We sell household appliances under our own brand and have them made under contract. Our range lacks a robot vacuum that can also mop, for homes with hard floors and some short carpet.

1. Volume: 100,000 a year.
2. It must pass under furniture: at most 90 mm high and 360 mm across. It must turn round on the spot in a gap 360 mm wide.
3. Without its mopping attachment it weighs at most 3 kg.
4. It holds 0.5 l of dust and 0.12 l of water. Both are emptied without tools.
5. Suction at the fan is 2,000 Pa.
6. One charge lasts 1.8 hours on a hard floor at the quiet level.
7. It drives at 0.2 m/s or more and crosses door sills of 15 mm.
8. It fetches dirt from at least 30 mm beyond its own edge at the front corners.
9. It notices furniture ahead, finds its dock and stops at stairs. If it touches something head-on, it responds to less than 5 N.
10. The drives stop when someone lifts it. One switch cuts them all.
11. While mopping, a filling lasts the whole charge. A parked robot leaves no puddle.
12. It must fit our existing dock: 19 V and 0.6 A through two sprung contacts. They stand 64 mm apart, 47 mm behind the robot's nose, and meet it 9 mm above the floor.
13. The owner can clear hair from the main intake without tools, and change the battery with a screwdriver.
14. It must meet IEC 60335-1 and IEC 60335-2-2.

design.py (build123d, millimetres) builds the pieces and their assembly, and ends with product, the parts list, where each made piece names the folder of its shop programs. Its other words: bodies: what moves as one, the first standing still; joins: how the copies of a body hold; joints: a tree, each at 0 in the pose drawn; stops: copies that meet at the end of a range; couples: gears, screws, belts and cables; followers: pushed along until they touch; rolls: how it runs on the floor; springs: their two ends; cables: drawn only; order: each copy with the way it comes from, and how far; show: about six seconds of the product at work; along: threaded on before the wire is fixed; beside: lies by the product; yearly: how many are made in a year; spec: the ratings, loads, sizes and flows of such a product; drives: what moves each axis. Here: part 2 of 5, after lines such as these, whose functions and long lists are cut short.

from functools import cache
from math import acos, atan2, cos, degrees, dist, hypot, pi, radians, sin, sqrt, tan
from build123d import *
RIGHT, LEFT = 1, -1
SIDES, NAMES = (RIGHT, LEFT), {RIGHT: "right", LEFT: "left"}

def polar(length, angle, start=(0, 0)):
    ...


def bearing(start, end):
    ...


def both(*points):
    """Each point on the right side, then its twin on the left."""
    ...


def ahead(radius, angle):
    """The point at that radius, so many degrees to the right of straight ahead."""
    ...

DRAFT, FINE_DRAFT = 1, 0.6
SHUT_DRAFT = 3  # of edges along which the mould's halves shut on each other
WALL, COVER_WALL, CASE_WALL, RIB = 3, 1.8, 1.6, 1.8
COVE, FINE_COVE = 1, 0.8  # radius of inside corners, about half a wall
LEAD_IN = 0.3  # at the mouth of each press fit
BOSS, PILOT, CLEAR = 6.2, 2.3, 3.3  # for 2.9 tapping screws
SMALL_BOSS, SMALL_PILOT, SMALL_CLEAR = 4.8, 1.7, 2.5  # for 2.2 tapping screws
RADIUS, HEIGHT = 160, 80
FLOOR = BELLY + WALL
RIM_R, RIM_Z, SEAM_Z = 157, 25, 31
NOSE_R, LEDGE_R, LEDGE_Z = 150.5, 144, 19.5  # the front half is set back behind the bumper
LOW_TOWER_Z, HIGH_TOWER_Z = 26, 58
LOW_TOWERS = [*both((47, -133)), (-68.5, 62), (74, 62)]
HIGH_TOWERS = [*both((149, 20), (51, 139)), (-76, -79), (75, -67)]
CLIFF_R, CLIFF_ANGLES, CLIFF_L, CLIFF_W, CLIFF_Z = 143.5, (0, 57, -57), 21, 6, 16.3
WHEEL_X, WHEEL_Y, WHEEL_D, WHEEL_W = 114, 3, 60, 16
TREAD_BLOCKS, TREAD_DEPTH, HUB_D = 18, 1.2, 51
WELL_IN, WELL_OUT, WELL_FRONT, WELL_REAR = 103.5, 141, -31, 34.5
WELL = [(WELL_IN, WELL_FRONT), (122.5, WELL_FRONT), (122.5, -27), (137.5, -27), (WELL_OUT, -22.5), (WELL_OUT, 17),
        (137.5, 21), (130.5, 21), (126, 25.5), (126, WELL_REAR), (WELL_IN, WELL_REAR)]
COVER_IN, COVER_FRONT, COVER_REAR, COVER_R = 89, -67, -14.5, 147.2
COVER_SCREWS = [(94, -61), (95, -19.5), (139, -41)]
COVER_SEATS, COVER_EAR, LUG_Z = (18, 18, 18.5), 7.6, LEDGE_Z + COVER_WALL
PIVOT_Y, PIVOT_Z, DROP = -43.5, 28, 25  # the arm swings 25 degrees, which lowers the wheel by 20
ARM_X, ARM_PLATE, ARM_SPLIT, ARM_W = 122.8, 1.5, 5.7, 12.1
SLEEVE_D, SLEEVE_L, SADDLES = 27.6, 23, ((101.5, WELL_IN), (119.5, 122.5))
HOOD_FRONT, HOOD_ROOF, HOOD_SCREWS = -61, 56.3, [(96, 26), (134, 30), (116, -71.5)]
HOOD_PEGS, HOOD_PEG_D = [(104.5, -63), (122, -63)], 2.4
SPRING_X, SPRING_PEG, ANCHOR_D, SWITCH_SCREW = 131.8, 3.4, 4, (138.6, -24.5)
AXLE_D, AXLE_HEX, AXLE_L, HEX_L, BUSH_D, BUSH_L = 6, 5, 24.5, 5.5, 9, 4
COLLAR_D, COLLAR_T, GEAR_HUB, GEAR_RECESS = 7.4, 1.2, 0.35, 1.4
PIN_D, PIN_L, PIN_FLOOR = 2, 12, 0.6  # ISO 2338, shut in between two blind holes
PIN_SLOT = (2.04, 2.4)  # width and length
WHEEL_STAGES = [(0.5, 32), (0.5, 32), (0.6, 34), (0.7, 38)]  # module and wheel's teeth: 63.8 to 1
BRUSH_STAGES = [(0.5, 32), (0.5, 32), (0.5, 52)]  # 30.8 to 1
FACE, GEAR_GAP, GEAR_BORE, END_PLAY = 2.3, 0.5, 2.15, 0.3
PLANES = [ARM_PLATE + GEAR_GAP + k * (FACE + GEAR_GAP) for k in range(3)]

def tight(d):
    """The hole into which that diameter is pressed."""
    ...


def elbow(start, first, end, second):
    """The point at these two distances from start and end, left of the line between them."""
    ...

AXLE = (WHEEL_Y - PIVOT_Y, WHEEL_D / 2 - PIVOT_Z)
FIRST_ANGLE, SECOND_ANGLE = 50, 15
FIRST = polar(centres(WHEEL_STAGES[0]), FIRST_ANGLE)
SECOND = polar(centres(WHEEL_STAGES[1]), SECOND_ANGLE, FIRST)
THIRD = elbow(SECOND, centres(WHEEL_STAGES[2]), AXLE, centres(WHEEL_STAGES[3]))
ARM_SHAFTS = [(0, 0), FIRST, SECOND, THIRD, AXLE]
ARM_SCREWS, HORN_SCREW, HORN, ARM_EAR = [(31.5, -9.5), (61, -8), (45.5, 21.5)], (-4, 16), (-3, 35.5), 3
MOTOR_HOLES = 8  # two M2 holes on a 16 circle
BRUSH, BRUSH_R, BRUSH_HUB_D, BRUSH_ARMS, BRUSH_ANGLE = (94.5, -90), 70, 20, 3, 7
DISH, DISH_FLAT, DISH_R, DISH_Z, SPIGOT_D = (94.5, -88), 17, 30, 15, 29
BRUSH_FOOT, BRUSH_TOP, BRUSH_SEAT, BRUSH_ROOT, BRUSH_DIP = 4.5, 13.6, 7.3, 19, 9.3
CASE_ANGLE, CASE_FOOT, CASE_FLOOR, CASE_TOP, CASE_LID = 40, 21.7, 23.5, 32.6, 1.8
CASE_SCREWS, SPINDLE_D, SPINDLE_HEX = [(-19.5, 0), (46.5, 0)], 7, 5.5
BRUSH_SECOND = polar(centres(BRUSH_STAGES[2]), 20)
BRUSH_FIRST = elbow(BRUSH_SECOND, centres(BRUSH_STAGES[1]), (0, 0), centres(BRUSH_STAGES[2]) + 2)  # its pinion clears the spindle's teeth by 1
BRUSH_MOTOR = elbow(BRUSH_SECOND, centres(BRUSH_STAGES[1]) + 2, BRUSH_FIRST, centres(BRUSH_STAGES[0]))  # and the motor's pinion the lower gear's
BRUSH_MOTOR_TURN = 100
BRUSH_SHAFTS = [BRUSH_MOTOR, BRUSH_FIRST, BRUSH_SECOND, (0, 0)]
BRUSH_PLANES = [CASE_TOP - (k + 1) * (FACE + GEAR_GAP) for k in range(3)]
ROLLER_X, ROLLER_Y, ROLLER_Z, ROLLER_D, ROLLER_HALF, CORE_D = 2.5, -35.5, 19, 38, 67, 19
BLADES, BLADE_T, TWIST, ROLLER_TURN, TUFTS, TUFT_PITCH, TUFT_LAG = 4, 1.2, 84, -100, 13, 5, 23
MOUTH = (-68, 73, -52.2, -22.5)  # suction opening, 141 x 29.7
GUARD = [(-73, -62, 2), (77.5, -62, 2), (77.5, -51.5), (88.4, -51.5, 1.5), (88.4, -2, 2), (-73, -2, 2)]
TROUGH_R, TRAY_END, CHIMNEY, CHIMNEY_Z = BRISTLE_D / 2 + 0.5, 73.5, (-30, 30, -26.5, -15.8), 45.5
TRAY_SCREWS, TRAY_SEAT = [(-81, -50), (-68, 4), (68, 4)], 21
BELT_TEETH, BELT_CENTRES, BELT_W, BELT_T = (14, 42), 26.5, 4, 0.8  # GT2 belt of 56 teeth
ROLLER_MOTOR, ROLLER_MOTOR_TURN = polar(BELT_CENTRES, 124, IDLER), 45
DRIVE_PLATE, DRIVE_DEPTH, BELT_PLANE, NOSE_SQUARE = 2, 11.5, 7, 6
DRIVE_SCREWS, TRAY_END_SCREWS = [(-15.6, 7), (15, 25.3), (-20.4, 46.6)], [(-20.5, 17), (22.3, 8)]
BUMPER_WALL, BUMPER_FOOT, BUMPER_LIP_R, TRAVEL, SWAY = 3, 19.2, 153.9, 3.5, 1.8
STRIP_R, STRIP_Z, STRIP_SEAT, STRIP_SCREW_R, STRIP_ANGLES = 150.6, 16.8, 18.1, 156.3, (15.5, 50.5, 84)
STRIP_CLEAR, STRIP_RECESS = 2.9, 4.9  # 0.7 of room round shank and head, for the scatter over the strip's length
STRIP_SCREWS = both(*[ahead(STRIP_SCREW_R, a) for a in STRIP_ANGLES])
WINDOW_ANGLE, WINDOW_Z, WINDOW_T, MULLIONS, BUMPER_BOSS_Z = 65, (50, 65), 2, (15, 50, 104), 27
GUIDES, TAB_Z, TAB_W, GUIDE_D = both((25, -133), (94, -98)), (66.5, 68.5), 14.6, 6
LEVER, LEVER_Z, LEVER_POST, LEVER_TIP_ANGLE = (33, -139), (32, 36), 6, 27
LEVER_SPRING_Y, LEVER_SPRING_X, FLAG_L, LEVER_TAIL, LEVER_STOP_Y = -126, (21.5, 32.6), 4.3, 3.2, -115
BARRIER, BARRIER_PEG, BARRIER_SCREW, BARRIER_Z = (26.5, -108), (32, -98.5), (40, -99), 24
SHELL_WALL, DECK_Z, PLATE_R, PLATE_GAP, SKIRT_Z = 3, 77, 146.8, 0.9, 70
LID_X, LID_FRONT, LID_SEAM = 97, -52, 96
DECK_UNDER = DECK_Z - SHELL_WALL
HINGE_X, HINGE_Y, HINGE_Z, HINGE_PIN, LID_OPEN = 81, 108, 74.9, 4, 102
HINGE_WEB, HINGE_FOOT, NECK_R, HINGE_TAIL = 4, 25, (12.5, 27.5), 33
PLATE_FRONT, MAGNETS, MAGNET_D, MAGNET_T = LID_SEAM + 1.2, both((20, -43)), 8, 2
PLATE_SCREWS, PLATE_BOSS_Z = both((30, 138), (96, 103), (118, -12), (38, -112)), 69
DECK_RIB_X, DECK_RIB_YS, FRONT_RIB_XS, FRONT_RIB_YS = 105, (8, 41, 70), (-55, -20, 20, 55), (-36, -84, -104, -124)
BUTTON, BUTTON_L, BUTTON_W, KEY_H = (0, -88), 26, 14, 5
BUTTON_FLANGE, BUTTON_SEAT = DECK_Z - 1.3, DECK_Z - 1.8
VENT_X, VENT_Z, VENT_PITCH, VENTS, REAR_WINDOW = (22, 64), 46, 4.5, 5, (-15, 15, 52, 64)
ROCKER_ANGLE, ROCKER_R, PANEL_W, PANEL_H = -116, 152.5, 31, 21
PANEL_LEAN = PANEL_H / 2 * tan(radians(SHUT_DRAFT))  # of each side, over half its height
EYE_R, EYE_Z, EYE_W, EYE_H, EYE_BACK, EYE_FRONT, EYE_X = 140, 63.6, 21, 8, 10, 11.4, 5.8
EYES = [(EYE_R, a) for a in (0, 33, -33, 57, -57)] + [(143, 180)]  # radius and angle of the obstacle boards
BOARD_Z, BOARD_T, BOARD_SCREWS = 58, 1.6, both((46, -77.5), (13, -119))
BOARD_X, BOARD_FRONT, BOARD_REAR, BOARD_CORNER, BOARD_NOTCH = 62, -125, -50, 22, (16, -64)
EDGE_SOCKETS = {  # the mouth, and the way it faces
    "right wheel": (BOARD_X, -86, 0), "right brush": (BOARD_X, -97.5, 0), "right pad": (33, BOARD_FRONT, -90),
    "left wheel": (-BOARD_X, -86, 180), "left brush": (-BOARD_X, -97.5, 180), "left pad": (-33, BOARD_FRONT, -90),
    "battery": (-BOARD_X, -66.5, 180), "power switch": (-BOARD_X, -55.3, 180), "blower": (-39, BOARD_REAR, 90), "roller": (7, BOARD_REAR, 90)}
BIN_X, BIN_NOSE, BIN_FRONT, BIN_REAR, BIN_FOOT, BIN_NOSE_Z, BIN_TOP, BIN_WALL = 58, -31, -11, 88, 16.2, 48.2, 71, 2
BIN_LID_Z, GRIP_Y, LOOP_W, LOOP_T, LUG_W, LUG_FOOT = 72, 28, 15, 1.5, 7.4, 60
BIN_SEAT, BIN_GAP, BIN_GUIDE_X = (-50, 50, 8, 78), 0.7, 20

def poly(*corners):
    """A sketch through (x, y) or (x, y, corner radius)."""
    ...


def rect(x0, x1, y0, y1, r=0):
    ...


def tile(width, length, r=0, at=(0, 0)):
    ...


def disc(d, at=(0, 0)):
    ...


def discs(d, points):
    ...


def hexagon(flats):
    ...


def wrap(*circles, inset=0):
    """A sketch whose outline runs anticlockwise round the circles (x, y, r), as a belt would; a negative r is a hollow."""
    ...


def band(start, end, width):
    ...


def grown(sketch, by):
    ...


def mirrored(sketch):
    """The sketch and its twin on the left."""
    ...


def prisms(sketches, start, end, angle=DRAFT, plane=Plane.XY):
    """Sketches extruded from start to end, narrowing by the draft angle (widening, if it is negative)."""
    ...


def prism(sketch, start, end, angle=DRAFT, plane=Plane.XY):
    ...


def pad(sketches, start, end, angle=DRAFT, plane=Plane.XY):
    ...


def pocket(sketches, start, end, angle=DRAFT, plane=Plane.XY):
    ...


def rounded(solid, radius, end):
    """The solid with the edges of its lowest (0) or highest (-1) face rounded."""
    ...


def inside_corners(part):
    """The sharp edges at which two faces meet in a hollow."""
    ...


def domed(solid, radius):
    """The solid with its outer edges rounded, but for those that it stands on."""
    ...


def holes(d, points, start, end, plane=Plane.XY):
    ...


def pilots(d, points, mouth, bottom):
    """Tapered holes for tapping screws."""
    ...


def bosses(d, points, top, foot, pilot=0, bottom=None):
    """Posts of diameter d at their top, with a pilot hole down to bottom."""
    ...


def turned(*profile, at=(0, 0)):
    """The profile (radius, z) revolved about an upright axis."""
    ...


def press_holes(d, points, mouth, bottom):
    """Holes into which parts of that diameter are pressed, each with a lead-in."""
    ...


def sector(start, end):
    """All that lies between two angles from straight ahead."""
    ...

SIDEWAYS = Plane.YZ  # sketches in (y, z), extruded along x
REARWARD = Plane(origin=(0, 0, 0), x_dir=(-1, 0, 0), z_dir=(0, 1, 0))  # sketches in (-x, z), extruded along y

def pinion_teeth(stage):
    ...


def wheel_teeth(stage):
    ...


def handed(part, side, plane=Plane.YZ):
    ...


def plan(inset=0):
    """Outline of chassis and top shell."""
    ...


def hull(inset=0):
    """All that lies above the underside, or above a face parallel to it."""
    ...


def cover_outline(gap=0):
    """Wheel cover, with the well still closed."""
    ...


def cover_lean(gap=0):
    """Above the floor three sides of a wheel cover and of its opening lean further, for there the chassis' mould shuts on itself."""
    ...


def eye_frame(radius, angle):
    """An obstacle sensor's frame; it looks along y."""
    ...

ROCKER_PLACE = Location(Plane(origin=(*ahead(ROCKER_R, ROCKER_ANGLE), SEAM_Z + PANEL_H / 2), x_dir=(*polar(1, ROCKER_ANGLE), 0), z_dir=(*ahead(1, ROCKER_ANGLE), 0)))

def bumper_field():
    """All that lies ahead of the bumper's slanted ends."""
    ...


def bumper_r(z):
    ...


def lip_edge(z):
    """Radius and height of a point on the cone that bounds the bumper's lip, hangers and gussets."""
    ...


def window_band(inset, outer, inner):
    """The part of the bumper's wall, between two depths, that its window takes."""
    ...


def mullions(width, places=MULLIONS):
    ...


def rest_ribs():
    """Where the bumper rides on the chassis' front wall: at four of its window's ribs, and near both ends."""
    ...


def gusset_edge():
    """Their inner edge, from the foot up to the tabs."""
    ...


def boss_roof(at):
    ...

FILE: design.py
def make_bumper():
    inner = lambda z: bumper_r(z) - BUMPER_WALL
    with BuildPart() as bumper:
        add(turned((inner(BUMPER_FOOT), BUMPER_FOOT), (RADIUS, BUMPER_FOOT), (bumper_r(HEIGHT), HEIGHT, 3), lip_edge(HEIGHT),
                   lip_edge(HEIGHT - 1.8), (inner(HEIGHT - 2.6), HEIGHT - 2.6)))
        add(prism(bumper_field(), BUMPER_FOOT, HEIGHT, FINE_DRAFT), mode=Mode.INTERSECT)
        # tabs that guide it and end its travel; a push from the side slides it back along the flanks of their slots
        hanger = turned(lip_edge(TAB_Z[0]), (BUMPER_LIP_R + 1.2, TAB_Z[0]), (BUMPER_LIP_R + 1.4, HEIGHT - 1), lip_edge(HEIGHT - 1))
        for x, y in GUIDES:
            tab = band((x, -165), (x, y), TAB_W)
            add([hanger & prism(tab, TAB_Z[0], HEIGHT, -FINE_DRAFT), prism(tab & disc(2 * BUMPER_LIP_R), *TAB_Z, 0)])
        slot = wrap(*[(*corner, GUIDE_D / 2 + 0.05) for corner in ((0, 0), (-SWAY, -SWAY), (0, -TRAVEL), (SWAY, -SWAY))])
        pocket([Pos(*p) * slot for p in GUIDES], *TAB_Z, 0)
        # bosses for the strip
        add([prism(disc(SMALL_BOSS, p), BUMPER_FOOT, BUMPER_BOSS_Z + 2, -FINE_DRAFT).split(boss_roof(p), Keep.BOTTOM) for p in STRIP_SCREWS])
        pilots(SMALL_PILOT, STRIP_SCREWS, BUMPER_FOOT, BUMPER_BOSS_Z - 1.3)
        # window, its rebate and the ribs that back it between the sensors
        low = WINDOW_Z[0] - 6
        backing = turned((inner(low) - 1.6, low), (inner(low) + 0.5, low), (inner(HEIGHT) + 0.5, HEIGHT - 1.5), (inner(HEIGHT) - 1.7, HEIGHT - 1.5))
        ribs = prisms(mullions(3), low, HEIGHT, -FINE_DRAFT)
        add([backing & rib for rib in ribs])
        # gussets that lead a load from above into the chassis
        foot = gusset_edge()[0][1]
        gusset = turned(*gusset_edge(), lip_edge(HEIGHT - 1), (inner(HEIGHT) + 0.5, HEIGHT - 1), (inner(foot) + 0.5, foot))
        add([gusset & rib for rib in prisms(rest_ribs(), low, HEIGHT, -FINE_DRAFT)])
        add(window_band(-0.15, -1, WINDOW_T), mode=Mode.SUBTRACT)
        add(window_band(1.5, 0, BUMPER_WALL + 0.6).cut(*ribs), mode=Mode.SUBTRACT)
    return bumper.part


def make_bumper_window():
    """Its rim is welded into the rebate; thick panes fill the openings between the ribs, and take the knocks."""
    with BuildPart() as window:
        add(window_band(1.75, 1, BUMPER_WALL + 1.2))
        pocket(mullions(4.2), *WINDOW_Z, 0)
        add(window_band(0.1, 0, WINDOW_T))
    return window.part


def make_bumper_strip():
    """All of it stays over a sill of 15."""
    cutouts = [Rot(0, 0, a) * tile(27, 14, 1, (0, -STRIP_R + 3.4)) for a in CLIFF_ANGLES]
    lip = turned((STRIP_R + 0.2, STRIP_Z - 0.5), (RADIUS - 1, STRIP_Z + 0.5), (RADIUS - 1, BUMPER_FOOT), (STRIP_R + 0.2, BUMPER_FOOT))
    fin = prism(poly((-157, STRIP_Z + 1), (-150, STRIP_Z - 0.7), (-150, STRIP_Z + 1)), 18, 21, 0, SIDEWAYS) & prism(poly((18.1, -149.6), (19.1, -157), (20.1, -157), (20.3, -149.6)), 10, BUMPER_FOOT, 0)
    with BuildPart() as strip:
        add(turned((STRIP_R, STRIP_Z), (RADIUS - 0.1, STRIP_Z + 1.1), (RADIUS, BUMPER_FOOT), (STRIP_R - 0.1, BUMPER_FOOT)))
        add(prism(bumper_field(), BUMPER_FOOT, 10), mode=Mode.INTERSECT)
        # skids at the flanks, pointed fins beside the front sensor, and a lip round each sensor's cutout
        pad(mirrored(poly(ahead(STRIP_R + 1.2, 66.5), ahead(RADIUS - 0.8, 66.5), ahead(RADIUS - 0.8, 75.5), ahead(STRIP_R + 1.2, 75.5))), STRIP_Z + 1.4, STRIP_Z - 0.7, 25)
        add(mirrored(fin))
        add([lip & rim for rim in prisms([grown(cutout, 1.3) for cutout in cutouts], BUMPER_FOOT, 10)])
        # room for the cliff sensors and the brush hubs
        pocket(cutouts, BUMPER_FOOT, 10, -DRAFT)
        pocket(discs(43.5, both(BRUSH)), BUMPER_FOOT, 10, -DRAFT)
        pocket(discs(STRIP_RECESS, STRIP_SCREWS), STRIP_SEAT, 10, -DRAFT)
        holes(STRIP_CLEAR, STRIP_SCREWS, STRIP_SEAT, BUMPER_FOOT)
    return strip.part


def make_bumper_arm(side):
    """Bell crank: the bumper pushes its tip, and the black flag on its tail enters the light barrier."""
    local = lambda x, y: (x - LEVER[0], y - LEVER[1])
    reach = bumper_r(LEVER_Z[0]) - BUMPER_WALL - 0.03
    tip, knee = local(*ahead(reach - 2, LEVER_TIP_ANGLE)), local(48, -143.5)
    seat_x, seat_y = local(LEVER_SPRING_X[1], LEVER_SPRING_Y)
    flag_y, thick = BARRIER[1] - LEVER[1], LEVER_Z[1] - LEVER_Z[0]
    with BuildPart() as arm:
        pad(disc(LEVER_POST + 4) + band((0, 0), knee, 4) + band(knee, tip, 4) + rect(seat_x, seat_x + LEVER_TAIL, 0, flag_y + 0.7)
            + rect(seat_x - FLAG_L, seat_x + 1, flag_y - 0.7, flag_y + 0.7), 0, thick)
        pad(rect(seat_x - 4, seat_x + 1, seat_y - 1, seat_y + 1), thick / 2 - 1, thick / 2 + 1, 0)  # spring peg
        pocket(disc(LEVER_POST + 0.35), 0, thick, -FINE_DRAFT)
        add(turned((reach + 0.3, 0.6), (reach + 0.3, thick), (reach - 1.6, thick), at=local(0, 0)), mode=Mode.SUBTRACT)  # leads the bumper down past the tip
    return handed(arm.part, side)


def make_light_barrier(side):
    with BuildPart() as barrier:
        peg, ear = [(x - BARRIER[0], y - BARRIER[1]) for x, y in (BARRIER_PEG, BARRIER_SCREW)]
        pad(tile(5, 13), 0, 13, 0)
        pocket(tile(6, 4), 6, 13, 0)
        pad(band((1, 4), peg, 5) + band(peg, ear, 5), 0, 1.6, 0)
        holes(2, [peg], 0, 1.6)
        holes(SMALL_CLEAR, [ear], 0, 1.6)
    return handed(barrier.part, side)


# ---------------------------------------------------------------- top

def bin_outline(gap=0):
    return rect(-BIN_X - gap, BIN_X + gap, BIN_NOSE - gap, BIN_REAR + gap, 7 + gap)


def button_outline(gap=0):
    return band((0, -(BUTTON_L - BUTTON_W) / 2), (0, (BUTTON_L - BUTTON_W) / 2), BUTTON_W + 2 * gap)


def shell_r(z):
    return RADIUS - (z - SEAM_Z) * tan(radians(DRAFT))


def wall_band(outer, inner):
    """The top shell's wall between two depths."""
    return turned((shell_r(SEAM_Z) - outer, SEAM_Z), (shell_r(HEIGHT) - outer, HEIGHT), (shell_r(HEIGHT) - inner, HEIGHT), (shell_r(SEAM_Z) - inner, SEAM_Z))


def rear_openings():
    """Vent slots and the hole behind the rear window."""
    slots = [rect(*VENT_X, VENT_Z + k * VENT_PITCH, VENT_Z + k * VENT_PITCH + 2.2, 0.6) for k in range(VENTS)]
    return [f for slot in slots for f in mirrored(slot)] + [grown(rect(*REAR_WINDOW, 2.5), -1.5)]


def shell_notches():
    """The wall is cut away behind the bumper and for the switch panel."""
    return [prism(rect(-200, 200, -200, -3), SEAM_Z, SKIRT_Z, SHUT_DRAFT),
            prism(Rot(0, 0, ROCKER_ANGLE) * tile(PANEL_W + 0.5 + 2 * PANEL_LEAN, 12, 0, (0, -RADIUS)), SEAM_Z, SEAM_Z + PANEL_H + 0.1, SHUT_DRAFT)]


def hinge_slot(more=0):
    """Wide for the arm's foot, narrow for its web."""
    part = lambda width, rear: rect(HINGE_X - width / 2 - more, HINGE_X + width / 2 + more, HINGE_Y - NECK_R[1] - 2 - more, rear + more)
    return (part(HINGE_FOOT + 0.8, LID_SEAM + 0.4) + part(HINGE_WEB + 0.5, HINGE_Y + 8)).face()


def hinge_slots():
    return prisms(mirrored(hinge_slot()), SKIRT_Z, DECK_Z, -DRAFT)


def deck_ribs():
    chord = lambda at: sqrt((PLATE_R - 5) ** 2 - at**2)
    sides = [band((DECK_RIB_X, -chord(DECK_RIB_X)), (DECK_RIB_X, chord(DECK_RIB_X)), RIB)] + [band((BIN_X + 2, y), (chord(y), y), RIB) for y in DECK_RIB_YS]
    sides += [band((FRONT_RIB_XS[2], y), (chord(y), y), RIB) for y in FRONT_RIB_YS]
    along = [band((x, FRONT_RIB_YS[-1]), (x, BIN_NOSE - 2), RIB) for x in FRONT_RIB_XS]
    return [twin for rib in sides for twin in mirrored(rib)] + along


def make_top_shell():
    with BuildPart() as shell:
        pad(plan(), SEAM_Z, HEIGHT)
        fillet([e for e in shell.edges().group_by(Axis.Z)[-1].filter_by(GeomType.CIRCLE) if e.radius > NOSE_R + 1], 3)
        add(prism(plan(SHELL_WALL), SEAM_Z, HEIGHT - SHELL_WALL) - prism(disc(2 * (PLATE_R + PLATE_GAP + SHELL_WALL)), DECK_UNDER, HEIGHT, -DRAFT), mode=Mode.SUBTRACT)
        pocket(disc(2 * (PLATE_R + PLATE_GAP)), DECK_Z, HEIGHT, -DRAFT)
        add(shell_notches(), mode=Mode.SUBTRACT)
        pad(deck_ribs(), SKIRT_Z, DECK_Z - 1, -DRAFT)
        pocket([tile(6, 18, 0, (FRONT_RIB_XS[-1], ROLLER_Y + ROLLER_MOTOR[0])), rect(-BOARD_X, -40, EDGE_SOCKETS["battery"][1] - 8, BOARD_REAR)],
               SKIRT_Z, SKIRT_Z + 2, DRAFT)  # clear of the roller's motor and the supply's plugs
        pocket(disc(2 * RADIUS - 2.3) & rect(-113, 113, 109, 170), SEAM_Z, SEAM_Z + 1.7, 0)
        # bin well, button guide and hinge cradles
        pad(bin_outline(2.8) + tile(2 * BIN_X + 9.4, LOOP_W + 6, 1, (0, GRIP_Y)), DECK_Z - 1, SKIRT_Z - 1)
        pocket(bin_outline(0.5) + tile(2 * BIN_X + 4.8, LOOP_W + 1.4, 0, (0, GRIP_Y)), SKIRT_Z - 1, DECK_Z, -DRAFT)
        pocket(bin_outline(0.55), DECK_Z - 2, DECK_Z, -30)  # leads the bin in
        pocket(Pos(*BUTTON) * button_outline(1.75), BUTTON_SEAT, DECK_Z, 0)
        pocket(Pos(*BUTTON) * button_outline(-1), DECK_UNDER, BUTTON_SEAT, 0)
        hinges = both((HINGE_X, HINGE_Y))
        pad(mirrored((hinge_slot(2.8) + tile(HINGE_WEB + 13, HINGE_PIN + 4.4, 0, hinges[0])).face()), DECK_Z - 1, SKIRT_Z)
        pocket([tile(HINGE_WEB + 8.8, HINGE_PIN + 0.15, 0, p) for p in hinges], HINGE_Z - HINGE_PIN / 2 - 0.03, DECK_Z, -DRAFT)
        add(hinge_slots(), mode=Mode.SUBTRACT)
        pad(discs(MAGNET_D + 4, MAGNETS), DECK_Z - 1, DECK_UNDER - 1)
        holes(MAGNET_D + 0.2, MAGNETS, DECK_Z - MAGNET_T, DECK_Z)
        # posts for the chassis, the bumper's tabs and the top plate, and ribs that keep the obstacle sensors on their tabs
        bosses(BOSS + 0.4, LOW_TOWERS, LOW_TOWER_Z, DECK_Z - 1, PILOT, LOW_TOWER_Z + 9)
        pocket(discs(3.6, LOW_TOWERS), LOW_TOWER_Z + 11, DECK_Z, -FINE_DRAFT)
        bosses(BOSS, HIGH_TOWERS, HIGH_TOWER_Z, DECK_Z - 0.2)
        pilots(PILOT, HIGH_TOWERS, HIGH_TOWER_Z, DECK_UNDER - 4)
        bosses(GUIDE_D + 3, GUIDES, TAB_Z[1] + 0.2, DECK_Z - 1)
        bosses(GUIDE_D, GUIDES, TAB_Z[0] - 0.1, TAB_Z[1] + 1, PILOT, DECK_UNDER)
        pad([eye_frame(*eye) * rect(-RIB / 2, RIB / 2, 3.5, 9) for eye in EYES], EYE_Z + 0.1, DECK_Z - 1, -FINE_DRAFT)
        bosses(BOSS + 4, PLATE_SCREWS, PLATE_BOSS_Z - 2, DECK_Z - 1)
        pocket(discs(BOSS + 0.5, PLATE_SCREWS), PLATE_BOSS_Z, DECK_Z, -DRAFT)
        holes(CLEAR, PLATE_SCREWS, PLATE_BOSS_Z - 2, PLATE_BOSS_Z)
        # vents and rear window
        add([s & wall_band(-1, SHELL_WALL + 0.5) for s in prisms(rear_openings(), 138, 162, -FINE_DRAFT, REARWARD)], mode=Mode.SUBTRACT)
        add(prism(rect(*REAR_WINDOW, 2.5), 150, 162, 0, REARWARD) & wall_band(-1, 1.1), mode=Mode.SUBTRACT)
    return shell.part


def make_rear_window():
    with BuildPart() as window:
        pad(grown(rect(*REAR_WINDOW, 2.5), -0.15), 150, 162, 0, REARWARD)
        add(wall_band(0, 1.1), mode=Mode.INTERSECT)
    return window.part

def lid_outline(gap, rear):
    x, front = LID_X + gap, LID_FRONT - gap
    return poly((-x, front, 12 + gap), (x, front, 12 + gap), (x, rear, 2), (-x, rear, 2))


def make_top_plate():
    """Frames the lid, and closes the cradles of its hinge pins."""
    with BuildPart() as plate:
        pad(disc(2 * PLATE_R), DECK_Z, HEIGHT)
        pocket(lid_outline(0.6, PLATE_FRONT) + tile(28, 26, 6, (0, LID_FRONT)), DECK_Z, HEIGHT, -DRAFT)  # with a notch for the finger
        chamfer(plate.edges().group_by(Axis.Z)[-1].filter_by(lambda e: e.length > 100), 0.6)
        pocket(Pos(*BUTTON) * button_outline(0.4), DECK_Z, HEIGHT, -DRAFT)
        bosses(BOSS, PLATE_SCREWS, PLATE_BOSS_Z, DECK_Z, PILOT, DECK_Z + 0.5)
    return plate.part


def make_lid():
    """No larger than the bin needs, so that the robot keeps its balance with it open."""
    with BuildPart() as lid:
        pad(lid_outline(0, LID_SEAM), DECK_Z, HEIGHT)
        pocket(tile(26, 9, 2, (0, LID_FRONT)), DECK_Z, DECK_Z + 1.5)  # the finger lifts it here
        holes(MAGNET_D + 0.2, MAGNETS, DECK_Z, DECK_Z + MAGNET_T)
    return lid.part


def make_hinge_arm():
    """Gooseneck welded under the lid. Its pins lie in the top shell's cradles; past upright, its tail stops under the slot's frame."""
    (inner, outer), foot, stop = NECK_R, DECK_Z - HINGE_Z, SKIRT_Z - HINGE_Z
    neck = (disc(2 * outer) - disc(2 * inner)) & poly((0, foot), (-40, foot), (-40, -40), polar(45, 180 + LID_OPEN), (0, 0))
    leg = poly((0, 1.6), (-inner - 1, 1.2), (0.5 - outer, 1.2), (0.5 - outer, stop), (-HINGE_TAIL, stop), (-HINGE_TAIL, stop - 4), (-24, -12), (-10, -8.5), (1, -1.4))
    with BuildPart() as arm:
        for way in SIDES:
            pad(neck + Rot(0, 0, LID_OPEN) * leg, 0, way * HINGE_WEB / 2, 0)
            pad(rect(-outer - 1.5, -inner - 0.2, foot - 3.5, foot), 0, way * HINGE_FOOT / 2, FINE_DRAFT)
            pad(disc(HINGE_PIN), 0, way * (HINGE_WEB / 2 + 4), FINE_DRAFT)
    return arm.part


def make_button():
    """Tinted cap that lets the lamp's light through. It rides on the key, and its flange is shut in between top shell and top plate."""
    with BuildPart() as button:
        pad(button_outline(), BUTTON_FLANGE + 1.1, HEIGHT)
        pad(button_outline(1.5) & tile(BUTTON_W + 2, 2 * BUTTON_L), BUTTON_FLANGE, BUTTON_FLANGE + 1.1, 0)  # its flats keep the gate off the top shell
        pocket(button_outline(-1.6), BUTTON_FLANGE, HEIGHT - 1.8)
        bosses(3, [(0, 0)], BOARD_Z + BOARD_T + KEY_H, HEIGHT - 1)
    return button.part


def panel_outline(inset):
    """It tapers upward with its notch."""
    x, y = PANEL_W / 2 - inset, PANEL_H / 2 - inset
    return poly((-x - PANEL_LEAN, -y, 1), (x + PANEL_LEAN, -y, 1), (x - PANEL_LEAN, y, 1), (PANEL_LEAN - x, y, 1))


def make_switch_panel():
    """Recessed panel in the side wall; its hole, 19.2 x 13, takes a standard snap-in rocker."""
    to_panel = ROCKER_PLACE.inverse()
    with BuildPart() as panel:
        pad(panel_outline(0.15), -CASE_WALL, 9, FINE_DRAFT)
        pad(rect(-PANEL_W / 2 - 2, PANEL_W / 2 + 2, -PANEL_H / 2, PANEL_H / 2), -CASE_WALL, 0, 0)
        pad(mirrored(rect(PANEL_W / 2 - 1, PANEL_W / 2 + 2, -PANEL_H / 2, PANEL_H / 2)), 0, 2.9, FINE_DRAFT)
        pocket(panel_outline(1.9), 0, 9, -DRAFT)
        add(to_panel * wall_band(0, -5), mode=Mode.SUBTRACT)
        pocket(tile(19.2, 13), -CASE_WALL, 0, 0)
    return panel.part


# ---------------------------------------------------------------- wheel modules

ROOMS = [SLEEVE_D / 2 + 0.2 - CASE_WALL, 9, 9, 11.3, 14.5]  # radius of the room round each shaft of the gear arm
ARM_RINGS = [(*shaft, r + CASE_WALL) for shaft, r in zip(ARM_SHAFTS, ROOMS)]
ARM_EARS = [(*p, ARM_EAR) for p in ARM_SCREWS]
ARM_WAIST = (19.5, -10.5, -5)  # clears the wheel cover as the arm drops
ARM_NOOK = (*elbow(AXLE, ARM_RINGS[4][2] + 2.6, ARM_SCREWS[0], ARM_EAR + 2.6), -2.5)  # sets the lower screw's boss off from the case
WHEEL_MOTOR_SCREWS = [polar(MOTOR_HOLES, FIRST_ANGLE + turn) for turn in (90, -90)]


def arm_outline(horn=False):
    pivot, _, _, third, axle = ARM_RINGS
    front = [(9, 27, -4.5), (*HORN, ARM_EAR)] if horn else [(*HORN_SCREW, ARM_EAR)]
    return wrap(pivot, ARM_WAIST, ARM_EARS[0], ARM_NOOK, axle, ARM_EARS[1], axle, ARM_EARS[2], third, *front)


def horn_reach(low, high):
    """How far rearward the horn stands between two heights when the arm has dropped."""
    dropped = Rot(0, 0, -DROP) * arm_outline(True)
    return PIVOT_Y + (dropped & rect(-20, 25, low - PIVOT_Z, high - PIVOT_Z)).bounding_box().max.X


def horn_window(side=RIGHT):
    """The steel that forms the underside of the lip on the spring's peg."""
    return prism(rect(HORN[0] - 3.9, HORN[0] - 1.1, HORN[1] - 1.05, HORN[1] + 1.05), side * (SPRING_X - ARM_X + 0.7), 0, -SHUT_DRAFT)


def make_gear_arm(side):
    """Inner half of the gear arm. Its sleeve holds the motor and is the arm's pivot."""
    pivot, first, second, third, axle = ARM_RINGS
    with BuildPart() as arm:
        pad(arm_outline(True), ARM_SPLIT, 0, FINE_DRAFT)
        add(rounded(prism(wrap(pivot, ARM_WAIST, axle, third, second, first, inset=CASE_WALL), ARM_SPLIT, ARM_PLATE), FINE_COVE, 0), mode=Mode.SUBTRACT)
        pad(discs(5.4, ARM_SCREWS), ARM_PLATE, ARM_SPLIT, 0)
        pocket(rect(-20, 12, 21, 45), 0, ARM_SPLIT - 3.5, 0)
        pad(disc(SPRING_PEG, HORN), ARM_SPLIT, SPRING_X - ARM_X + 1.8, FINE_DRAFT)  # the spring hooks on here, behind a lip
        pad(rect(HORN[0] - 2.8, HORN[0], HORN[1] - 1, HORN[1] + 1), SPRING_X - ARM_X + 0.7, SPRING_X - ARM_X + 1.8, 0)
        add(horn_window(), mode=Mode.SUBTRACT)
        pad(disc(SLEEVE_D), 0, -SLEEVE_L, FINE_DRAFT)
        add(rounded(prism(disc(24.5), 0, -SLEEVE_L, -FINE_DRAFT), FINE_COVE, -1), mode=Mode.SUBTRACT)
        pad(disc(BUSH_D + 3.4, AXLE), 0, -6)
        fillet(inside_corners(arm.part).filter_by(GeomType.CIRCLE).sort_by_distance((*AXLE, -1))[0], FINE_COVE)
        press_holes(BUSH_D, [AXLE], -6, -6 + BUSH_L)
        holes(AXLE_D + 0.4, [AXLE], -6, ARM_PLATE)
        holes(COLLAR_D + 0.4, [AXLE], 0, ARM_PLATE)
        pad(discs(4.2, [FIRST, THIRD]), ARM_PLATE, PLANES[0] - END_PLAY / 2, 0)
        pad(disc(4.2, SECOND), ARM_PLATE, PLANES[1] - END_PLAY / 2, 0)
        pin_slot(FIRST, PLANES[0] - END_PLAY / 2, PIN_FLOOR)
        press_holes(PIN_D, [THIRD], PLANES[0] - END_PLAY / 2, PIN_FLOOR)
        press_holes(PIN_D, [SECOND], PLANES[1] - END_PLAY / 2, PIN_FLOOR)
        holes(6.6, [(0, 0)], 0, ARM_PLATE)
        holes(2.3, WHEEL_MOTOR_SCREWS, 0, ARM_PLATE)
        holes(SMALL_PILOT, ARM_SCREWS + [HORN_SCREW], 0, ARM_SPLIT)
    return handed(arm.part, side, Plane.XY)


def pin_slot(shaft, mouth, bottom):
    """A slot with a lead-in. It points at the third gear's pin, which locates the lid on the arm, and takes up the scatter of both mouldings."""
    (width, length), way = PIN_SLOT, bearing(shaft, THIRD)
    slot = band(*[polar(end * (length - width) / 2, way, shaft) for end in SIDES], width)
    pocket(slot, mouth, bottom, 0)
    pocket(grown(slot, LEAD_IN), mouth, mouth + (LEAD_IN if bottom > mouth else -LEAD_IN), 45)


def make_arm_lid(side):
    """The first and third gears' pins are pressed into it; the second gear's is pressed into the arm, and lies in a slot here."""
    _, _, second, third, axle = ARM_RINGS
    first, waist, roof = (*FIRST, 6), (19, -7, -5), ARM_W - CASE_WALL
    with BuildPart() as lid:
        pad(arm_outline(), ARM_SPLIT, ARM_SPLIT + CASE_WALL, 0)
        pad(wrap(first, waist, ARM_EARS[0], ARM_NOOK, axle, ARM_EARS[1], axle, ARM_EARS[2], third, second, inset=0.15), ARM_SPLIT + 1, ARM_W)
        pocket(wrap(first, waist, axle, third, second, inset=CASE_WALL), ARM_SPLIT, roof)
        pad(disc(4.2), ARM_SPLIT, PLANES[0] + FACE + 0.4, 0)  # keeps the motor's pinion on its shaft
        pad(discs(4.6, [FIRST, SECOND, THIRD]), ARM_W, ARM_W + 1.4, 0)
        for shaft, top in zip(ARM_SHAFTS[1:4], (PLANES[1] + FACE + 0.1, PLANES[2] + FACE + 0.1, PLANES[2] + FACE)):
            pad(disc(4.2, shaft), roof, top + END_PLAY / 2, 0)
            mouth, bottom = top + END_PLAY / 2, PIN_FLOOR + PIN_L + 0.2
            if shaft == SECOND:
                pin_slot(shaft, mouth, bottom)
            else:
                press_holes(PIN_D, [shaft], mouth, bottom)
        pad(disc(BUSH_D + 3, AXLE), roof, PLANES[2] + 0.1, 0)
        pad(disc(BUSH_D + 3, AXLE), ARM_W, ARM_W + 1.6, 0)
        press_holes(BUSH_D, [AXLE], PLANES[2] + 0.1, PLANES[2] + BUSH_L)
        holes(AXLE_D + 0.6, [AXLE], PLANES[2], ARM_W + 0.3)
        pad(disc(4.2), ARM_SPLIT + 1, COVER_SCREWS[2][0] - BOSS / 2 - 0.3 - ARM_X)  # bears on the chassis' lug
        holes(SMALL_CLEAR, ARM_SCREWS + [HORN_SCREW], ARM_SPLIT, ARM_W)
    return handed(lid.part, side, Plane.XY)


def flatted(d):
    """A motor's shaft end."""
    return disc(d) & rect(-d, 0.3 * d, -d, d)


def flatted_bore(d, mouth, bottom):
    """Press fit on a motor's shaft end, with a lead-in."""
    pocket(flatted(tight(d)), mouth, bottom, 0)
    pocket(grown(flatted(tight(d)), LEAD_IN / 2), mouth, mouth + LEAD_IN, 26.6)


def make_motor_pinion():
    with BuildPart() as pinion:
        extrude(pinion_teeth(WHEEL_STAGES[0]), FACE + 0.2)
        flatted_bore(2, 0, FACE + 0.2)
    return pinion.part


def cluster(stage, next_stage, pinion_width):
    """A wheel with the next stage's pinion on it."""
    with BuildPart() as gear:
        extrude(wheel_teeth(stage), FACE)
        extrude(pinion_teeth(next_stage), FACE + pinion_width)
        holes(GEAR_BORE, [(0, 0)], 0, FACE + pinion_width)
    return gear.part


def make_first_gear():
    return cluster(*WHEEL_STAGES[0:2], FACE + GEAR_GAP + 0.1)


def make_second_gear():
    return cluster(*WHEEL_STAGES[1:3], FACE + GEAR_GAP + 0.1)


def make_third_gear():
    return cluster(*WHEEL_STAGES[2:4], PLANES[2] - PLANES[0])


def make_axle_gear():
    width = 2 * FACE + GEAR_GAP
    with BuildPart() as gear:
        extrude(wheel_teeth(WHEEL_STAGES[3]), width)
        pad(disc(AXLE_D + 4), -GEAR_HUB, width + GEAR_HUB, 0)
        pocket(disc(20) - disc(AXLE_D + 4), 0, GEAR_RECESS, 0)
        pocket(disc(20) - disc(AXLE_D + 4), width, width - GEAR_RECESS, 0)
        press_holes(AXLE_D, [(0, 0)], -GEAR_HUB, width + GEAR_HUB)
    return gear.part


WHEEL_FACE, HUB_SEAT = WHEEL_X - WHEEL_W / 2 - ARM_X, 4.3  # the wheel's inner face, and from there to the axle's end
COLLAR_TOP = PLANES[0] - GEAR_HUB - WHEEL_FACE - HUB_SEAT


def axle_profile(start):
    r, collar, low = AXLE_D / 2, COLLAR_D / 2, COLLAR_TOP - COLLAR_T
    return [(0, start), (r, start), (r, low), (collar, low), (collar, COLLAR_TOP), (r, COLLAR_TOP), (r, AXLE_L - 0.6), (r - 0.4, AXLE_L), (0, AXLE_L)]


def make_wheel_axle():
    """Knurled under the gear, which is pressed up to a collar; a hexagon drives the wheel, and an M2.5 screw holds it."""
    with BuildPart() as axle:
        add(turned(*axle_profile(HEX_L)))
        extrude(hexagon(AXLE_HEX), HEX_L)
        holes(2.5, [(0, 0)], 0, 6)
        add(turned((0, 0), (1.025, 0), (1.025, 8), (0, 8.6)), mode=Mode.SUBTRACT)
    return axle.part


def make_wheel_hub():
    rib_top, between = 7, (disc(HUB_D - 5.6) - disc(10.6)) & grown(sector(-30, 30), -0.7)  # six ribs
    bay = rounded(prism(between.face().fillet_2d(1.2, between.vertices()), rib_top, 2.5), COVE, 0)
    with BuildPart() as hub:
        pad(disc(HUB_D), WHEEL_W, 0, FINE_DRAFT)
        pocket(disc(HUB_D - 5), WHEEL_W, rib_top, FINE_DRAFT)
        pad(disc(10.2), rib_top, HUB_SEAT + HEX_L)
        add([Rot(0, 0, 60 * k) * bay for k in range(6)], mode=Mode.SUBTRACT)
        pocket(disc(6.6), 0, HUB_SEAT - 1.8, 0)
        pocket(hexagon(AXLE_HEX + 0.1), HUB_SEAT, HUB_SEAT + HEX_L, -FINE_DRAFT)
        holes(2.8, [(0, 0)], 0, HUB_SEAT)
    return hub.part


def make_tyre():
    """Two rows of staggered blocks, moulded onto the hub."""
    outer, root, step = WHEEL_D / 2, WHEEL_D / 2 - TREAD_DEPTH, 360 / TREAD_BLOCKS
    with BuildPart() as tyre:
        for row, end in enumerate((0, WHEEL_W)):
            edges = []
            for k in range(TREAD_BLOCKS):
                at = (k + row / 2) * step
                top = [polar(outer, at + step * t) for t in (-0.33, 0, 0.33)]
                low = [polar(root, at + step * t) for t in (0.37, 0.5, 0.63)]
                edges += [Edge.make_three_point_arc(*top), Edge.make_line(top[2], low[0]), Edge.make_three_point_arc(*low), Edge.make_line(low[2], polar(outer, at + 0.67 * step))]
            pad(Face(Wire(edges)), WHEEL_W / 2, end, FINE_DRAFT)
        pocket(disc(HUB_D), WHEEL_W, 0, FINE_DRAFT)
    return tyre.part


def saddle_bores():
    """Seats for the arm's tapered sleeve."""
    bore = lambda x: SLEEVE_D - 2 * (ARM_X - x) * tan(radians(FINE_DRAFT)) + 0.25
    return [prism(disc(bore(x1), (PIVOT_Y, PIVOT_Z)), x0 - 1, x1 + 0.25, 0, SIDEWAYS) for x0, x1 in SADDLES]


def make_wheel_cover(side):
    """Closes the wheel bay from below and carries the lower saddles of the arm's pivot."""
    outline = (cover_outline() - poly(*WELL)).face()
    (inner, _), (middle, outer) = SADDLES
    with BuildPart() as cover:
        pad(grown(cover_outline(), 2), 8, LUG_Z, 0)
        add(hull(COVER_WALL), mode=Mode.SUBTRACT)
        walls = rect(inner, WELL_IN - 0.3, HOOD_FRONT, COVER_REAR - 1) + rect(inner, 126, HOOD_FRONT, HOOD_FRONT + 1.7) + rect(middle, outer - 0.2, HOOD_FRONT, WELL_FRONT - 0.6)
        pad(walls, 8, PIVOT_Z, FINE_DRAFT)
        fillet(inside_corners(cover.part).filter_by(lambda e: inner - 1 < e.center().X < 125 and e.center().Y > HOOD_FRONT + 0.8), FINE_COVE)
        add(prism(outline, 8, PIVOT_Z, FINE_DRAFT) & cover_lean(), mode=Mode.INTERSECT)
        pad(discs(9.4, COVER_SCREWS[:2]), 8, LUG_Z, FINE_DRAFT)
        pad(disc(9, COVER_SCREWS[2]) & disc(2 * COVER_R - 0.6), 8, LUG_Z, FINE_DRAFT)
        bosses(HOOD_PEG_D + 2.2, HOOD_PEGS, PIVOT_Z, 8)  # their pegs line the housing's saddles up with these
        pad(discs(HOOD_PEG_D, HOOD_PEGS), PIVOT_Z, PIVOT_Z + 2.6, 0)
        chamfer(cover.edges().group_by(Axis.Z)[-1], 0.5)
        add(hull(), mode=Mode.INTERSECT)
        pad(disc(COVER_EAR - 0.8, COVER_SCREWS[2]), LEDGE_Z + 0.5, COVER_SEATS[2])
        add(saddle_bores(), mode=Mode.SUBTRACT)
        for screw, seat in zip(COVER_SCREWS, COVER_SEATS):
            pocket(disc(6.2, screw), seat, 8, -DRAFT)
        holes(CLEAR, COVER_SCREWS, 8, LUG_Z)
    return handed(cover.part, side)


def make_wheel_housing(side):
    """Hood over wheel, arm and motor, with the upper saddles and both stops of the arm."""
    (inner, _), (middle, outer) = SADDLES
    rear, arch_r, motor_top = WELL_REAR + COVER_WALL, WHEEL_D / 2 + 6, PIVOT_Z + SLEEVE_D / 2 + 3.8

    def hood(i):
        arch = prism(disc(2 * (arch_r - i), (WHEEL_Y, PIVOT_Z - 1)), 95, 135, 0, SIDEWAYS) & prism(rect(inner + i, 127.8 - i, -40, rear - i), PIVOT_Z, 70)
        arm_bay = poly((120.4 + i, HOOD_FRONT + i), (133.6 - i, HOOD_FRONT + i), (139.2 - i, -46), (142.8 - i, -23), (142.8 - i, 23.2 - i), (120.4 + i, 23.2 - i))
        return arch.fuse(prism(arm_bay, PIVOT_Z, HOOD_ROOF - i), prism(rect(inner + i, 126, HOOD_FRONT + i, -24 - i), PIVOT_Z, motor_top - i)).solid()

    with BuildPart() as housing:
        add(hood(0))
        fillet(inside_corners(housing.part).sort_by(SortBy.LENGTH)[-2:], FINE_COVE)
        pad([band(p, q, 8) for p, q in zip(HOOD_SCREWS, ((inner + 3, 26), (124, 24), (116, HOOD_FRONT + 2)))], PIVOT_Z, PIVOT_Z + 2, 0)
        pad([band(p, (p[0], HOOD_FRONT + 2), HOOD_PEG_D + 3) for p in HOOD_PEGS], PIVOT_Z, PIVOT_Z + 2, 0)
        add(domed(hood(COVER_WALL), FINE_COVE), mode=Mode.SUBTRACT)
        pad(rect(middle, outer - 0.1, HOOD_FRONT + 1, WELL_FRONT - 1.5), motor_top - 1, PIVOT_Z, FINE_DRAFT)
        add(saddle_bores(), mode=Mode.SUBTRACT)
        stop_y, stop_z = PIVOT_Y + ARM_SCREWS[2][0], PIVOT_Z + ARM_SCREWS[2][1] + ARM_EAR
        pad(tile(3, 4, 0, (ARM_X + ARM_SPLIT + 0.5, stop_y)), HOOD_ROOF - 1, stop_z, 0)
        pocket(rect(ARM_X + 1.5, SPRING_X + 2.2, PIVOT_Y - 10, horn_reach(HOOD_ROOF - COVER_WALL, HOOD_ROOF)), HOOD_ROOF - COVER_WALL - 0.01, HOOD_ROOF, 0)
        bosses(SMALL_BOSS, [SWITCH_SCREW], HOOD_ROOF - 4.5, HOOD_ROOF - 1, SMALL_PILOT, HOOD_ROOF)
        x, y = PLUNGER_TIP[0] + SWITCH_BODY[0] - 0.1, PLUNGER_TIP[1] + SWITCH_BODY[3] + 0.1
        pad(rect(x - 1.4, x + 5, y - 6, y + 1.4), HOOD_ROOF - 1, HOOD_ROOF + 2, 0)  # locates the drop switch
        pocket(rect(x, x + 6, y - 7, y), HOOD_ROOF, HOOD_ROOF + 2, 0)
        holes(CLEAR, HOOD_SCREWS, PIVOT_Z, PIVOT_Z + 2)
        holes(HOOD_PEG_D + 0.1, HOOD_PEGS, PIVOT_Z, PIVOT_Z + 2)
    return handed(housing.part, side)


PLUNGER_Z, PLUNGER_STROKE, SWITCH_BODY, SWITCH_EAR = HOOD_ROOF + 3, 2, (-3, 1.8, 3.3, 12.3), 1.5  # it trips at half its stroke
PLUNGER_PRESS = 1.5  # with the arm on its lower stop, which takes the blow
PLUNGER_TIP = (ARM_X + ARM_SPLIT - 2, horn_reach(PLUNGER_Z - 0.8, PLUNGER_Z + 0.8) - PLUNGER_PRESS, PLUNGER_Z)


def make_drop_switch(side):
    ear = (SWITCH_SCREW[0] - PLUNGER_TIP[0], SWITCH_SCREW[1] - PLUNGER_TIP[1])
    with BuildPart() as switch:
        pad(rect(*SWITCH_BODY), -3, 3, 0)
        pad(band((0, ear[1]), ear, 5), -3, SWITCH_EAR - 3, 0)
        holes(SMALL_CLEAR, [ear], -3, 0)
        pocket(tile(1.7, 1.7), 2, 7 + PLUNGER_STROKE, 0, REARWARD)
    return handed(switch.part, side)


def make_drop_plunger():
    with BuildPart() as plunger:
        pad(tile(1.6, 1.6), 0, 7, 0, REARWARD)
    return plunger.part


# ---------------------------------------------------------------- side brushes

BRUSH_MOTOR_SCREWS = [polar(MOTOR_HOLES, BRUSH_MOTOR_TURN + turn, BRUSH_MOTOR) for turn in (0, 180)]
BRUSH_PIN_Z = CASE_TOP + CASE_LID - PIN_FLOOR - 0.2 - PIN_L


def case_outline(inset=0):
    waist = (8.3, 20.4)
    return wrap((0, 0, 15.4), (waist[0], -waist[1], -5.6), (*BRUSH_FIRST, 10.6), (*BRUSH_MOTOR, 12.2), (*BRUSH_SECOND, 10.6), (*waist, -5.6), inset=inset)


def case_flange():
    return case_outline() + band(*CASE_SCREWS, 7.4)


def make_brush_case():
    """Gear case; its round foot fills the hole in the chassis' dish."""
    with BuildPart() as case:
        pad(case_outline(), CASE_TOP - CASE_LID, CASE_FOOT)
        pad(case_flange(), CASE_TOP - CASE_LID, CASE_TOP, 0)
        pad(disc(SPIGOT_D), CASE_FOOT, DISH_Z)
        add(rounded(prism(case_outline(CASE_WALL), CASE_TOP, CASE_FLOOR), FINE_COVE, 0), mode=Mode.SUBTRACT)
        pocket(disc(SPIGOT_D - 3.2), CASE_FLOOR, DISH_Z + CASE_WALL)
        bosses(SPINDLE_D + 3.4, [(0, 0)], BRUSH_PLANES[2] - 0.1, DISH_Z + 1)
        fillet(inside_corners(case.part).group_by(Axis.Z)[0], FINE_COVE)
        pocket(disc(SPINDLE_D + 0.2), BRUSH_PLANES[2], DISH_Z, -FINE_DRAFT)
        pad(disc(3.4, BRUSH_MOTOR), CASE_FLOOR - 1, BRUSH_PLANES[0] - 0.5)  # keeps the motor's pinion on its shaft
        pad(discs(4.2, BRUSH_SHAFTS[1:3]), CASE_FOOT, BRUSH_PIN_Z - 0.8, 0)
        for shaft, top in zip(BRUSH_SHAFTS[1:3], (BRUSH_PLANES[1] - 0.2, BRUSH_PLANES[2] - 0.2)):
            pad(disc(4.2, shaft), CASE_FLOOR - 1, top, 0)
            press_holes(PIN_D, [shaft], top, BRUSH_PIN_Z)
        holes(CLEAR, CASE_SCREWS, CASE_TOP - CASE_LID, CASE_TOP)
    return case.part


def make_brush_case_lid():
    top = CASE_TOP + CASE_LID
    with BuildPart() as lid:
        pad(case_flange(), CASE_TOP, top, 0)
        for shaft, plane in zip(BRUSH_SHAFTS[1:3], BRUSH_PLANES):
            pad(disc(4.2, shaft), CASE_TOP, plane + FACE + END_PLAY - 0.1, 0)
            press_holes(PIN_D, [shaft], plane + FACE + END_PLAY - 0.1, top - PIN_FLOOR)
        pad(disc(8), CASE_TOP, CASE_TOP - 2, 0)
        holes(4.6, [(0, 0)], CASE_TOP - 2, top)
        holes(6.6, [BRUSH_MOTOR], CASE_TOP, top)
        holes(2.3, BRUSH_MOTOR_SCREWS, CASE_TOP, top)
        holes(CLEAR, CASE_SCREWS, CASE_TOP, top)
    return lid.part


def make_brush_spindle():
    """The last gear with its shaft; a hexagon drives the brush."""
    low, foot = BRUSH_PLANES[2], BRUSH_SEAT + 1.5
    with BuildPart() as spindle:
        pad(wheel_teeth(BRUSH_STAGES[2]), low, low + FACE, 0)
        pad(disc(SPINDLE_D), low, BRUSH_TOP, FINE_DRAFT)
        pad(hexagon(SPINDLE_HEX), BRUSH_TOP, foot, FINE_DRAFT)
        pad(disc(6.4), low + FACE, CASE_TOP - 2.2)
        pad(disc(4.4), CASE_TOP - 2.2, CASE_TOP + CASE_LID, FINE_DRAFT)
        pilots(2, [(0, 0)], foot, foot + 10)
        pocket(disc(2.3), CASE_TOP + CASE_LID, foot + 11.5, FINE_DRAFT)
    return spindle.part


def make_felt_washer():
    with BuildPart() as washer:
        pad(disc(13) - disc(SPINDLE_D - 0.1), 0, 1, 0)
    return washer.part


def make_brush_hub():
    radius = BRUSH_HUB_D / 2
    with BuildPart() as hub:
        add(turned((0, BRUSH_FOOT), (radius - 0.2, BRUSH_FOOT, 4.5), (radius, BRUSH_TOP - 3), (0, BRUSH_TOP - 3)))
        add(turned((5.6, BRUSH_FOOT + 1.8), (radius - 2, BRUSH_FOOT + 1.8, 2), (radius - 1.8, BRUSH_TOP), (5.4, BRUSH_TOP)), mode=Mode.SUBTRACT)
        pad(disc(10.8), BRUSH_TOP - 3, BRUSH_TOP, 0)
        pad([Rot(0, 0, 360 / BRUSH_ARMS * (k + 0.5)) * rect(5, radius - 1.2, -0.7, 0.7) for k in range(BRUSH_ARMS)], BRUSH_TOP - 3, BRUSH_FOOT + 1.5, -FINE_DRAFT)  # key the spider
        pocket(disc(10), BRUSH_FOOT, BRUSH_FOOT + 0.4, 0)
        pocket(disc(7.8) - discs(1.8, [polar(3.7, 60 * k) for k in range(6)]), BRUSH_FOOT, BRUSH_SEAT, 0)
        pocket(hexagon(SPINDLE_HEX + 0.1), BRUSH_TOP, BRUSH_SEAT + 1.5, FINE_DRAFT)
        holes(2.9, [(0, 0)], BRUSH_SEAT, BRUSH_TOP)
    return hub.part


def tuft_places():
    return [Rot(0, 0, 360 / BRUSH_ARMS * k) * Pos(BRUSH_ROOT, 0, 5) * Rot(0, BRUSH_DIP, 0) for k in range(BRUSH_ARMS)]


def make_brush_tuft(bent=True):
    """A flat bundle of nylon bristles, fused at its root. It is straight when free; the floor bends its tip up by 4, until it lies level."""
    length = BRUSH_R - BRUSH_ROOT
    radius = length / radians(BRUSH_DIP)
    arc = (disc(2 * radius + 1.6, (0, radius)) - disc(2 * radius - 1.6, (0, radius))) & rect(0.5, length, -1, 10)
    strand = prism(arc if bent else rect(0.5, length, -0.8, 0.8), -0.35, 0.35, 0, Plane.XZ)
    with BuildPart() as tuft:
        pad(tile(3.8, 1.6, 0.3), -3, 1, 0, SIDEWAYS)
        for k in range(-2, 3):
            add(Pos(0, 0.72 * k) * Rot(0, 0, 0.35 * k) * strand)
    return tuft.part


def make_brush_arms():
    """Soft spider, moulded onto the hub and round the three tufts."""
    under = BRUSH_TOP - 3
    arm = poly((6, under), (BRUSH_HUB_D / 2 + 0.3, under), (13, 3.6), (BRUSH_ROOT, 3.2), (BRUSH_ROOT, 6.8), (15.5, 7.2), (12.5, BRUSH_TOP - 0.6), (6, BRUSH_TOP - 0.6))
    with BuildPart() as spider:
        pad(disc(BRUSH_HUB_D), under, BRUSH_TOP - 0.6, 0)
        pad(disc(BRUSH_HUB_D - 2.6), BRUSH_FOOT + 1.4, under, 0)
        add([Rot(0, 0, 360 / BRUSH_ARMS * k) * prism(arm, -2.7, 2.7, 0, Plane.XZ) for k in range(BRUSH_ARMS)])
        add(make_brush_hub(), mode=Mode.SUBTRACT)
        holes(10.8, [(0, 0)], BRUSH_FOOT, BRUSH_TOP)
        add([place * prism(tile(3.8, 1.6, 0.3), -3, 1, 0, SIDEWAYS) for place in tuft_places()], mode=Mode.SUBTRACT)
    return max(spider.part.solids(), key=lambda s: s.volume)


# ---------------------------------------------------------------- roller head

ROLLER_AXIS = (ROLLER_Y, ROLLER_Z)
ROLLER_MOTOR_SCREWS = [polar(MOTOR_HOLES, ROLLER_MOTOR_TURN + turn, ROLLER_MOTOR) for turn in (0, 180)]
BLADE_START, BLADE_GAP = 45 - TWIST / 2, 1.8
CAP_END, CAP_SIZE, CAP_GAP = GUARD[0][0] + 0.3, 2 * (ROLLER_Z - FLOOR), 4
PULLEYS = [2 * count / pi - 0.5 for count in BELT_TEETH]


def twisted(sketch, start, end, angle):
    """The sketch swept along the roller with the blades' twist."""
    turn = lambda z: TWIST * z / ROLLER_HALF
    section = Pos(0, 0, start) * Rot(0, 0, angle + turn(start)) * sketch
    return Solid.extrude_linear_with_rotation(section, (0, 0, start), (0, 0, end - start), turn(end - start))


def make_roller_core():
    with BuildPart() as core:
        Cylinder(CORE_D / 2, 2 * ROLLER_HALF)
        for way in SIDES:
            pocket(disc(CORE_D - 3), way * ROLLER_HALF, way * 1, FINE_DRAFT)
        fillet(inside_corners(core.part), COVE)
    return core.part


def make_roller_blades():
    """Four V-shaped blades on a centre ring, moulded onto the core. They skim a hard floor and beat a carpet."""
    blade = twisted(rect(CORE_D / 2 - 1, ROLLER_D / 2, -BLADE_T / 2, BLADE_T / 2), BLADE_GAP, ROLLER_HALF - 0.5, BLADE_START)
    with BuildPart() as blades:
        Cylinder(CORE_D / 2 + 0.9, 2 * BLADE_GAP + 2)
        with PolarLocations(0, BLADES):
            add([blade, blade.mirror(Plane.XY)])
        Cylinder(CORE_D / 2, 2 * ROLLER_HALF, mode=Mode.SUBTRACT)
    return blades.part


def make_bristle_row(side):
    foot = (disc(CORE_D + 2.6) - disc(CORE_D)) & rect(0, CORE_D, -1.9, 1.9)
    with BuildPart() as row:
        add(twisted(foot.face(), 3.2, ROLLER_HALF - 0.5, BLADE_START + TUFT_LAG))
        heights = [5 + k * TUFT_PITCH for k in range(TUFTS)]
        add([Rot(0, 0, BLADE_START + TUFT_LAG + TWIST * z / ROLLER_HALF) * prism(disc(2.4, (0, z)), CORE_D / 2 + 0.5, ROLLER_D / 2 - 0.1, 0, SIDEWAYS) for z in heights])
    return handed(row.part, side, Plane.XY)


def roller_plug():
    with BuildPart() as plug:
        pad(disc(CORE_D + 1), 0, 1, 0)
        pad(disc(CORE_D - 3.2) - disc(CORE_D - 6), 0, -3, 0)
    return plug.part


def make_drive_plug():
    """Its tapered square enters the drive gear, so that the roller swings in."""
    with BuildPart() as plug:
        add(roller_plug())
        pad(tile(NOSE_SQUARE + 0.2, NOSE_SQUARE + 0.2, 0.7), 1, 7.5, 3)
        pocket(disc(2.6), 0, 5.5)
    return plug.part


def make_idle_plug():
    with BuildPart() as plug:
        add(roller_plug())
        bosses(6.4, [(0, 0)], -4.6, 0)
        bosses(6.4, [(0, 0)], CAP_GAP - 0.6, 1)
        press_holes(3, [(0, 0)], CAP_GAP - 0.6, CAP_GAP - 7)
    return plug.part


def make_bearing_cap():
    """Holds a 683 ball bearing; the guard traps it in the tray."""
    with BuildPart() as cap:
        pad(tile(CAP_SIZE, CAP_SIZE, 2), 0, 4.2, FINE_DRAFT)
        press_holes(7, [(0, 0)], 0, 3)
        holes(5, [(0, 0)], 0, 3.4)
    return cap.part


def make_roller_felt():
    """Keeps hair and dust from the drive bearing."""
    with BuildPart() as felt:
        pad(disc(18.4) - disc(12), 0, 2.5, 0)
    return felt.part


def make_drive_bearing_outer():
    with BuildPart() as ring:
        add(turned((5.9, 0), (7.5, 0), (7.5, 2.2), (8.25, 2.2), (8.25, 3), (5.9, 3)))
    return ring.part


def trough(i):
    """The roller's room, i larger all round."""
    r = TROUGH_R + i
    arch = poly((ROLLER_Y - r - 0.15, FLOOR), (ROLLER_Y + r + 0.15, FLOOR), (ROLLER_Y + r - 0.3, ROLLER_Z + r, r - 1), (ROLLER_Y - r + 0.3, ROLLER_Z + r, r - 1))
    body = prism(arch, -80, TRAY_END, 0, SIDEWAYS) & prism(rect(MOUTH[0] - 0.6 - i, 90, -70, 0), FLOOR, 50, FINE_DRAFT)
    x0, x1, y0, y1 = CHIMNEY
    chimney = prism(rect(x0 - i, x1 + i, y0 - i, y1 + i + 0.05, 2 + i), CHIMNEY_Z, FLOOR, -FINE_DRAFT)
    nest = prism(rect(CAP_END - 0.4 - i, -60, ROLLER_Y - CAP_SIZE / 2 - 0.25 - i, ROLLER_Y + CAP_SIZE / 2 + 0.25 + i), FLOOR, FLOOR + CAP_SIZE + 0.1 + i, FINE_DRAFT)
    return body.fuse(chimney, nest)


TRAY_END_BOSSES = [(ROLLER_Y + u, ROLLER_Z + v) for u, v in TRAY_END_SCREWS]


def tray_webs():
    return [band(p, q, 2) for p, q in zip(TRAY_SCREWS, ((-68, -50), (-62, -16), (62, -16)))]


def bin_guides():
    """Ribs behind the chimney. They lead the bin back against the fan's gasket as it goes down, and take the gasket's push."""
    face = lambda z: BIN_FRONT + (BIN_NOSE_Z - z) * tan(radians(FINE_DRAFT)) - 0.05
    back, low, knee = CHIMNEY[3] + 1, FLOOR + 2, CHIMNEY_Z - 9
    side = poly((back, low), (face(low), low), (face(knee), knee), (back, CHIMNEY_Z - 0.3))
    return mirrored(prism(side, BIN_GUIDE_X - 2, BIN_GUIDE_X + 2, 0, SIDEWAYS) & prism(tile(RIB, 20, 0, (BIN_GUIDE_X, BIN_FRONT)), CHIMNEY_Z, low, -FINE_DRAFT))


def tray_end_holes():
    return prisms(discs(SMALL_PILOT, TRAY_END_BOSSES), TRAY_END, TRAY_END - 6, 0, SIDEWAYS)
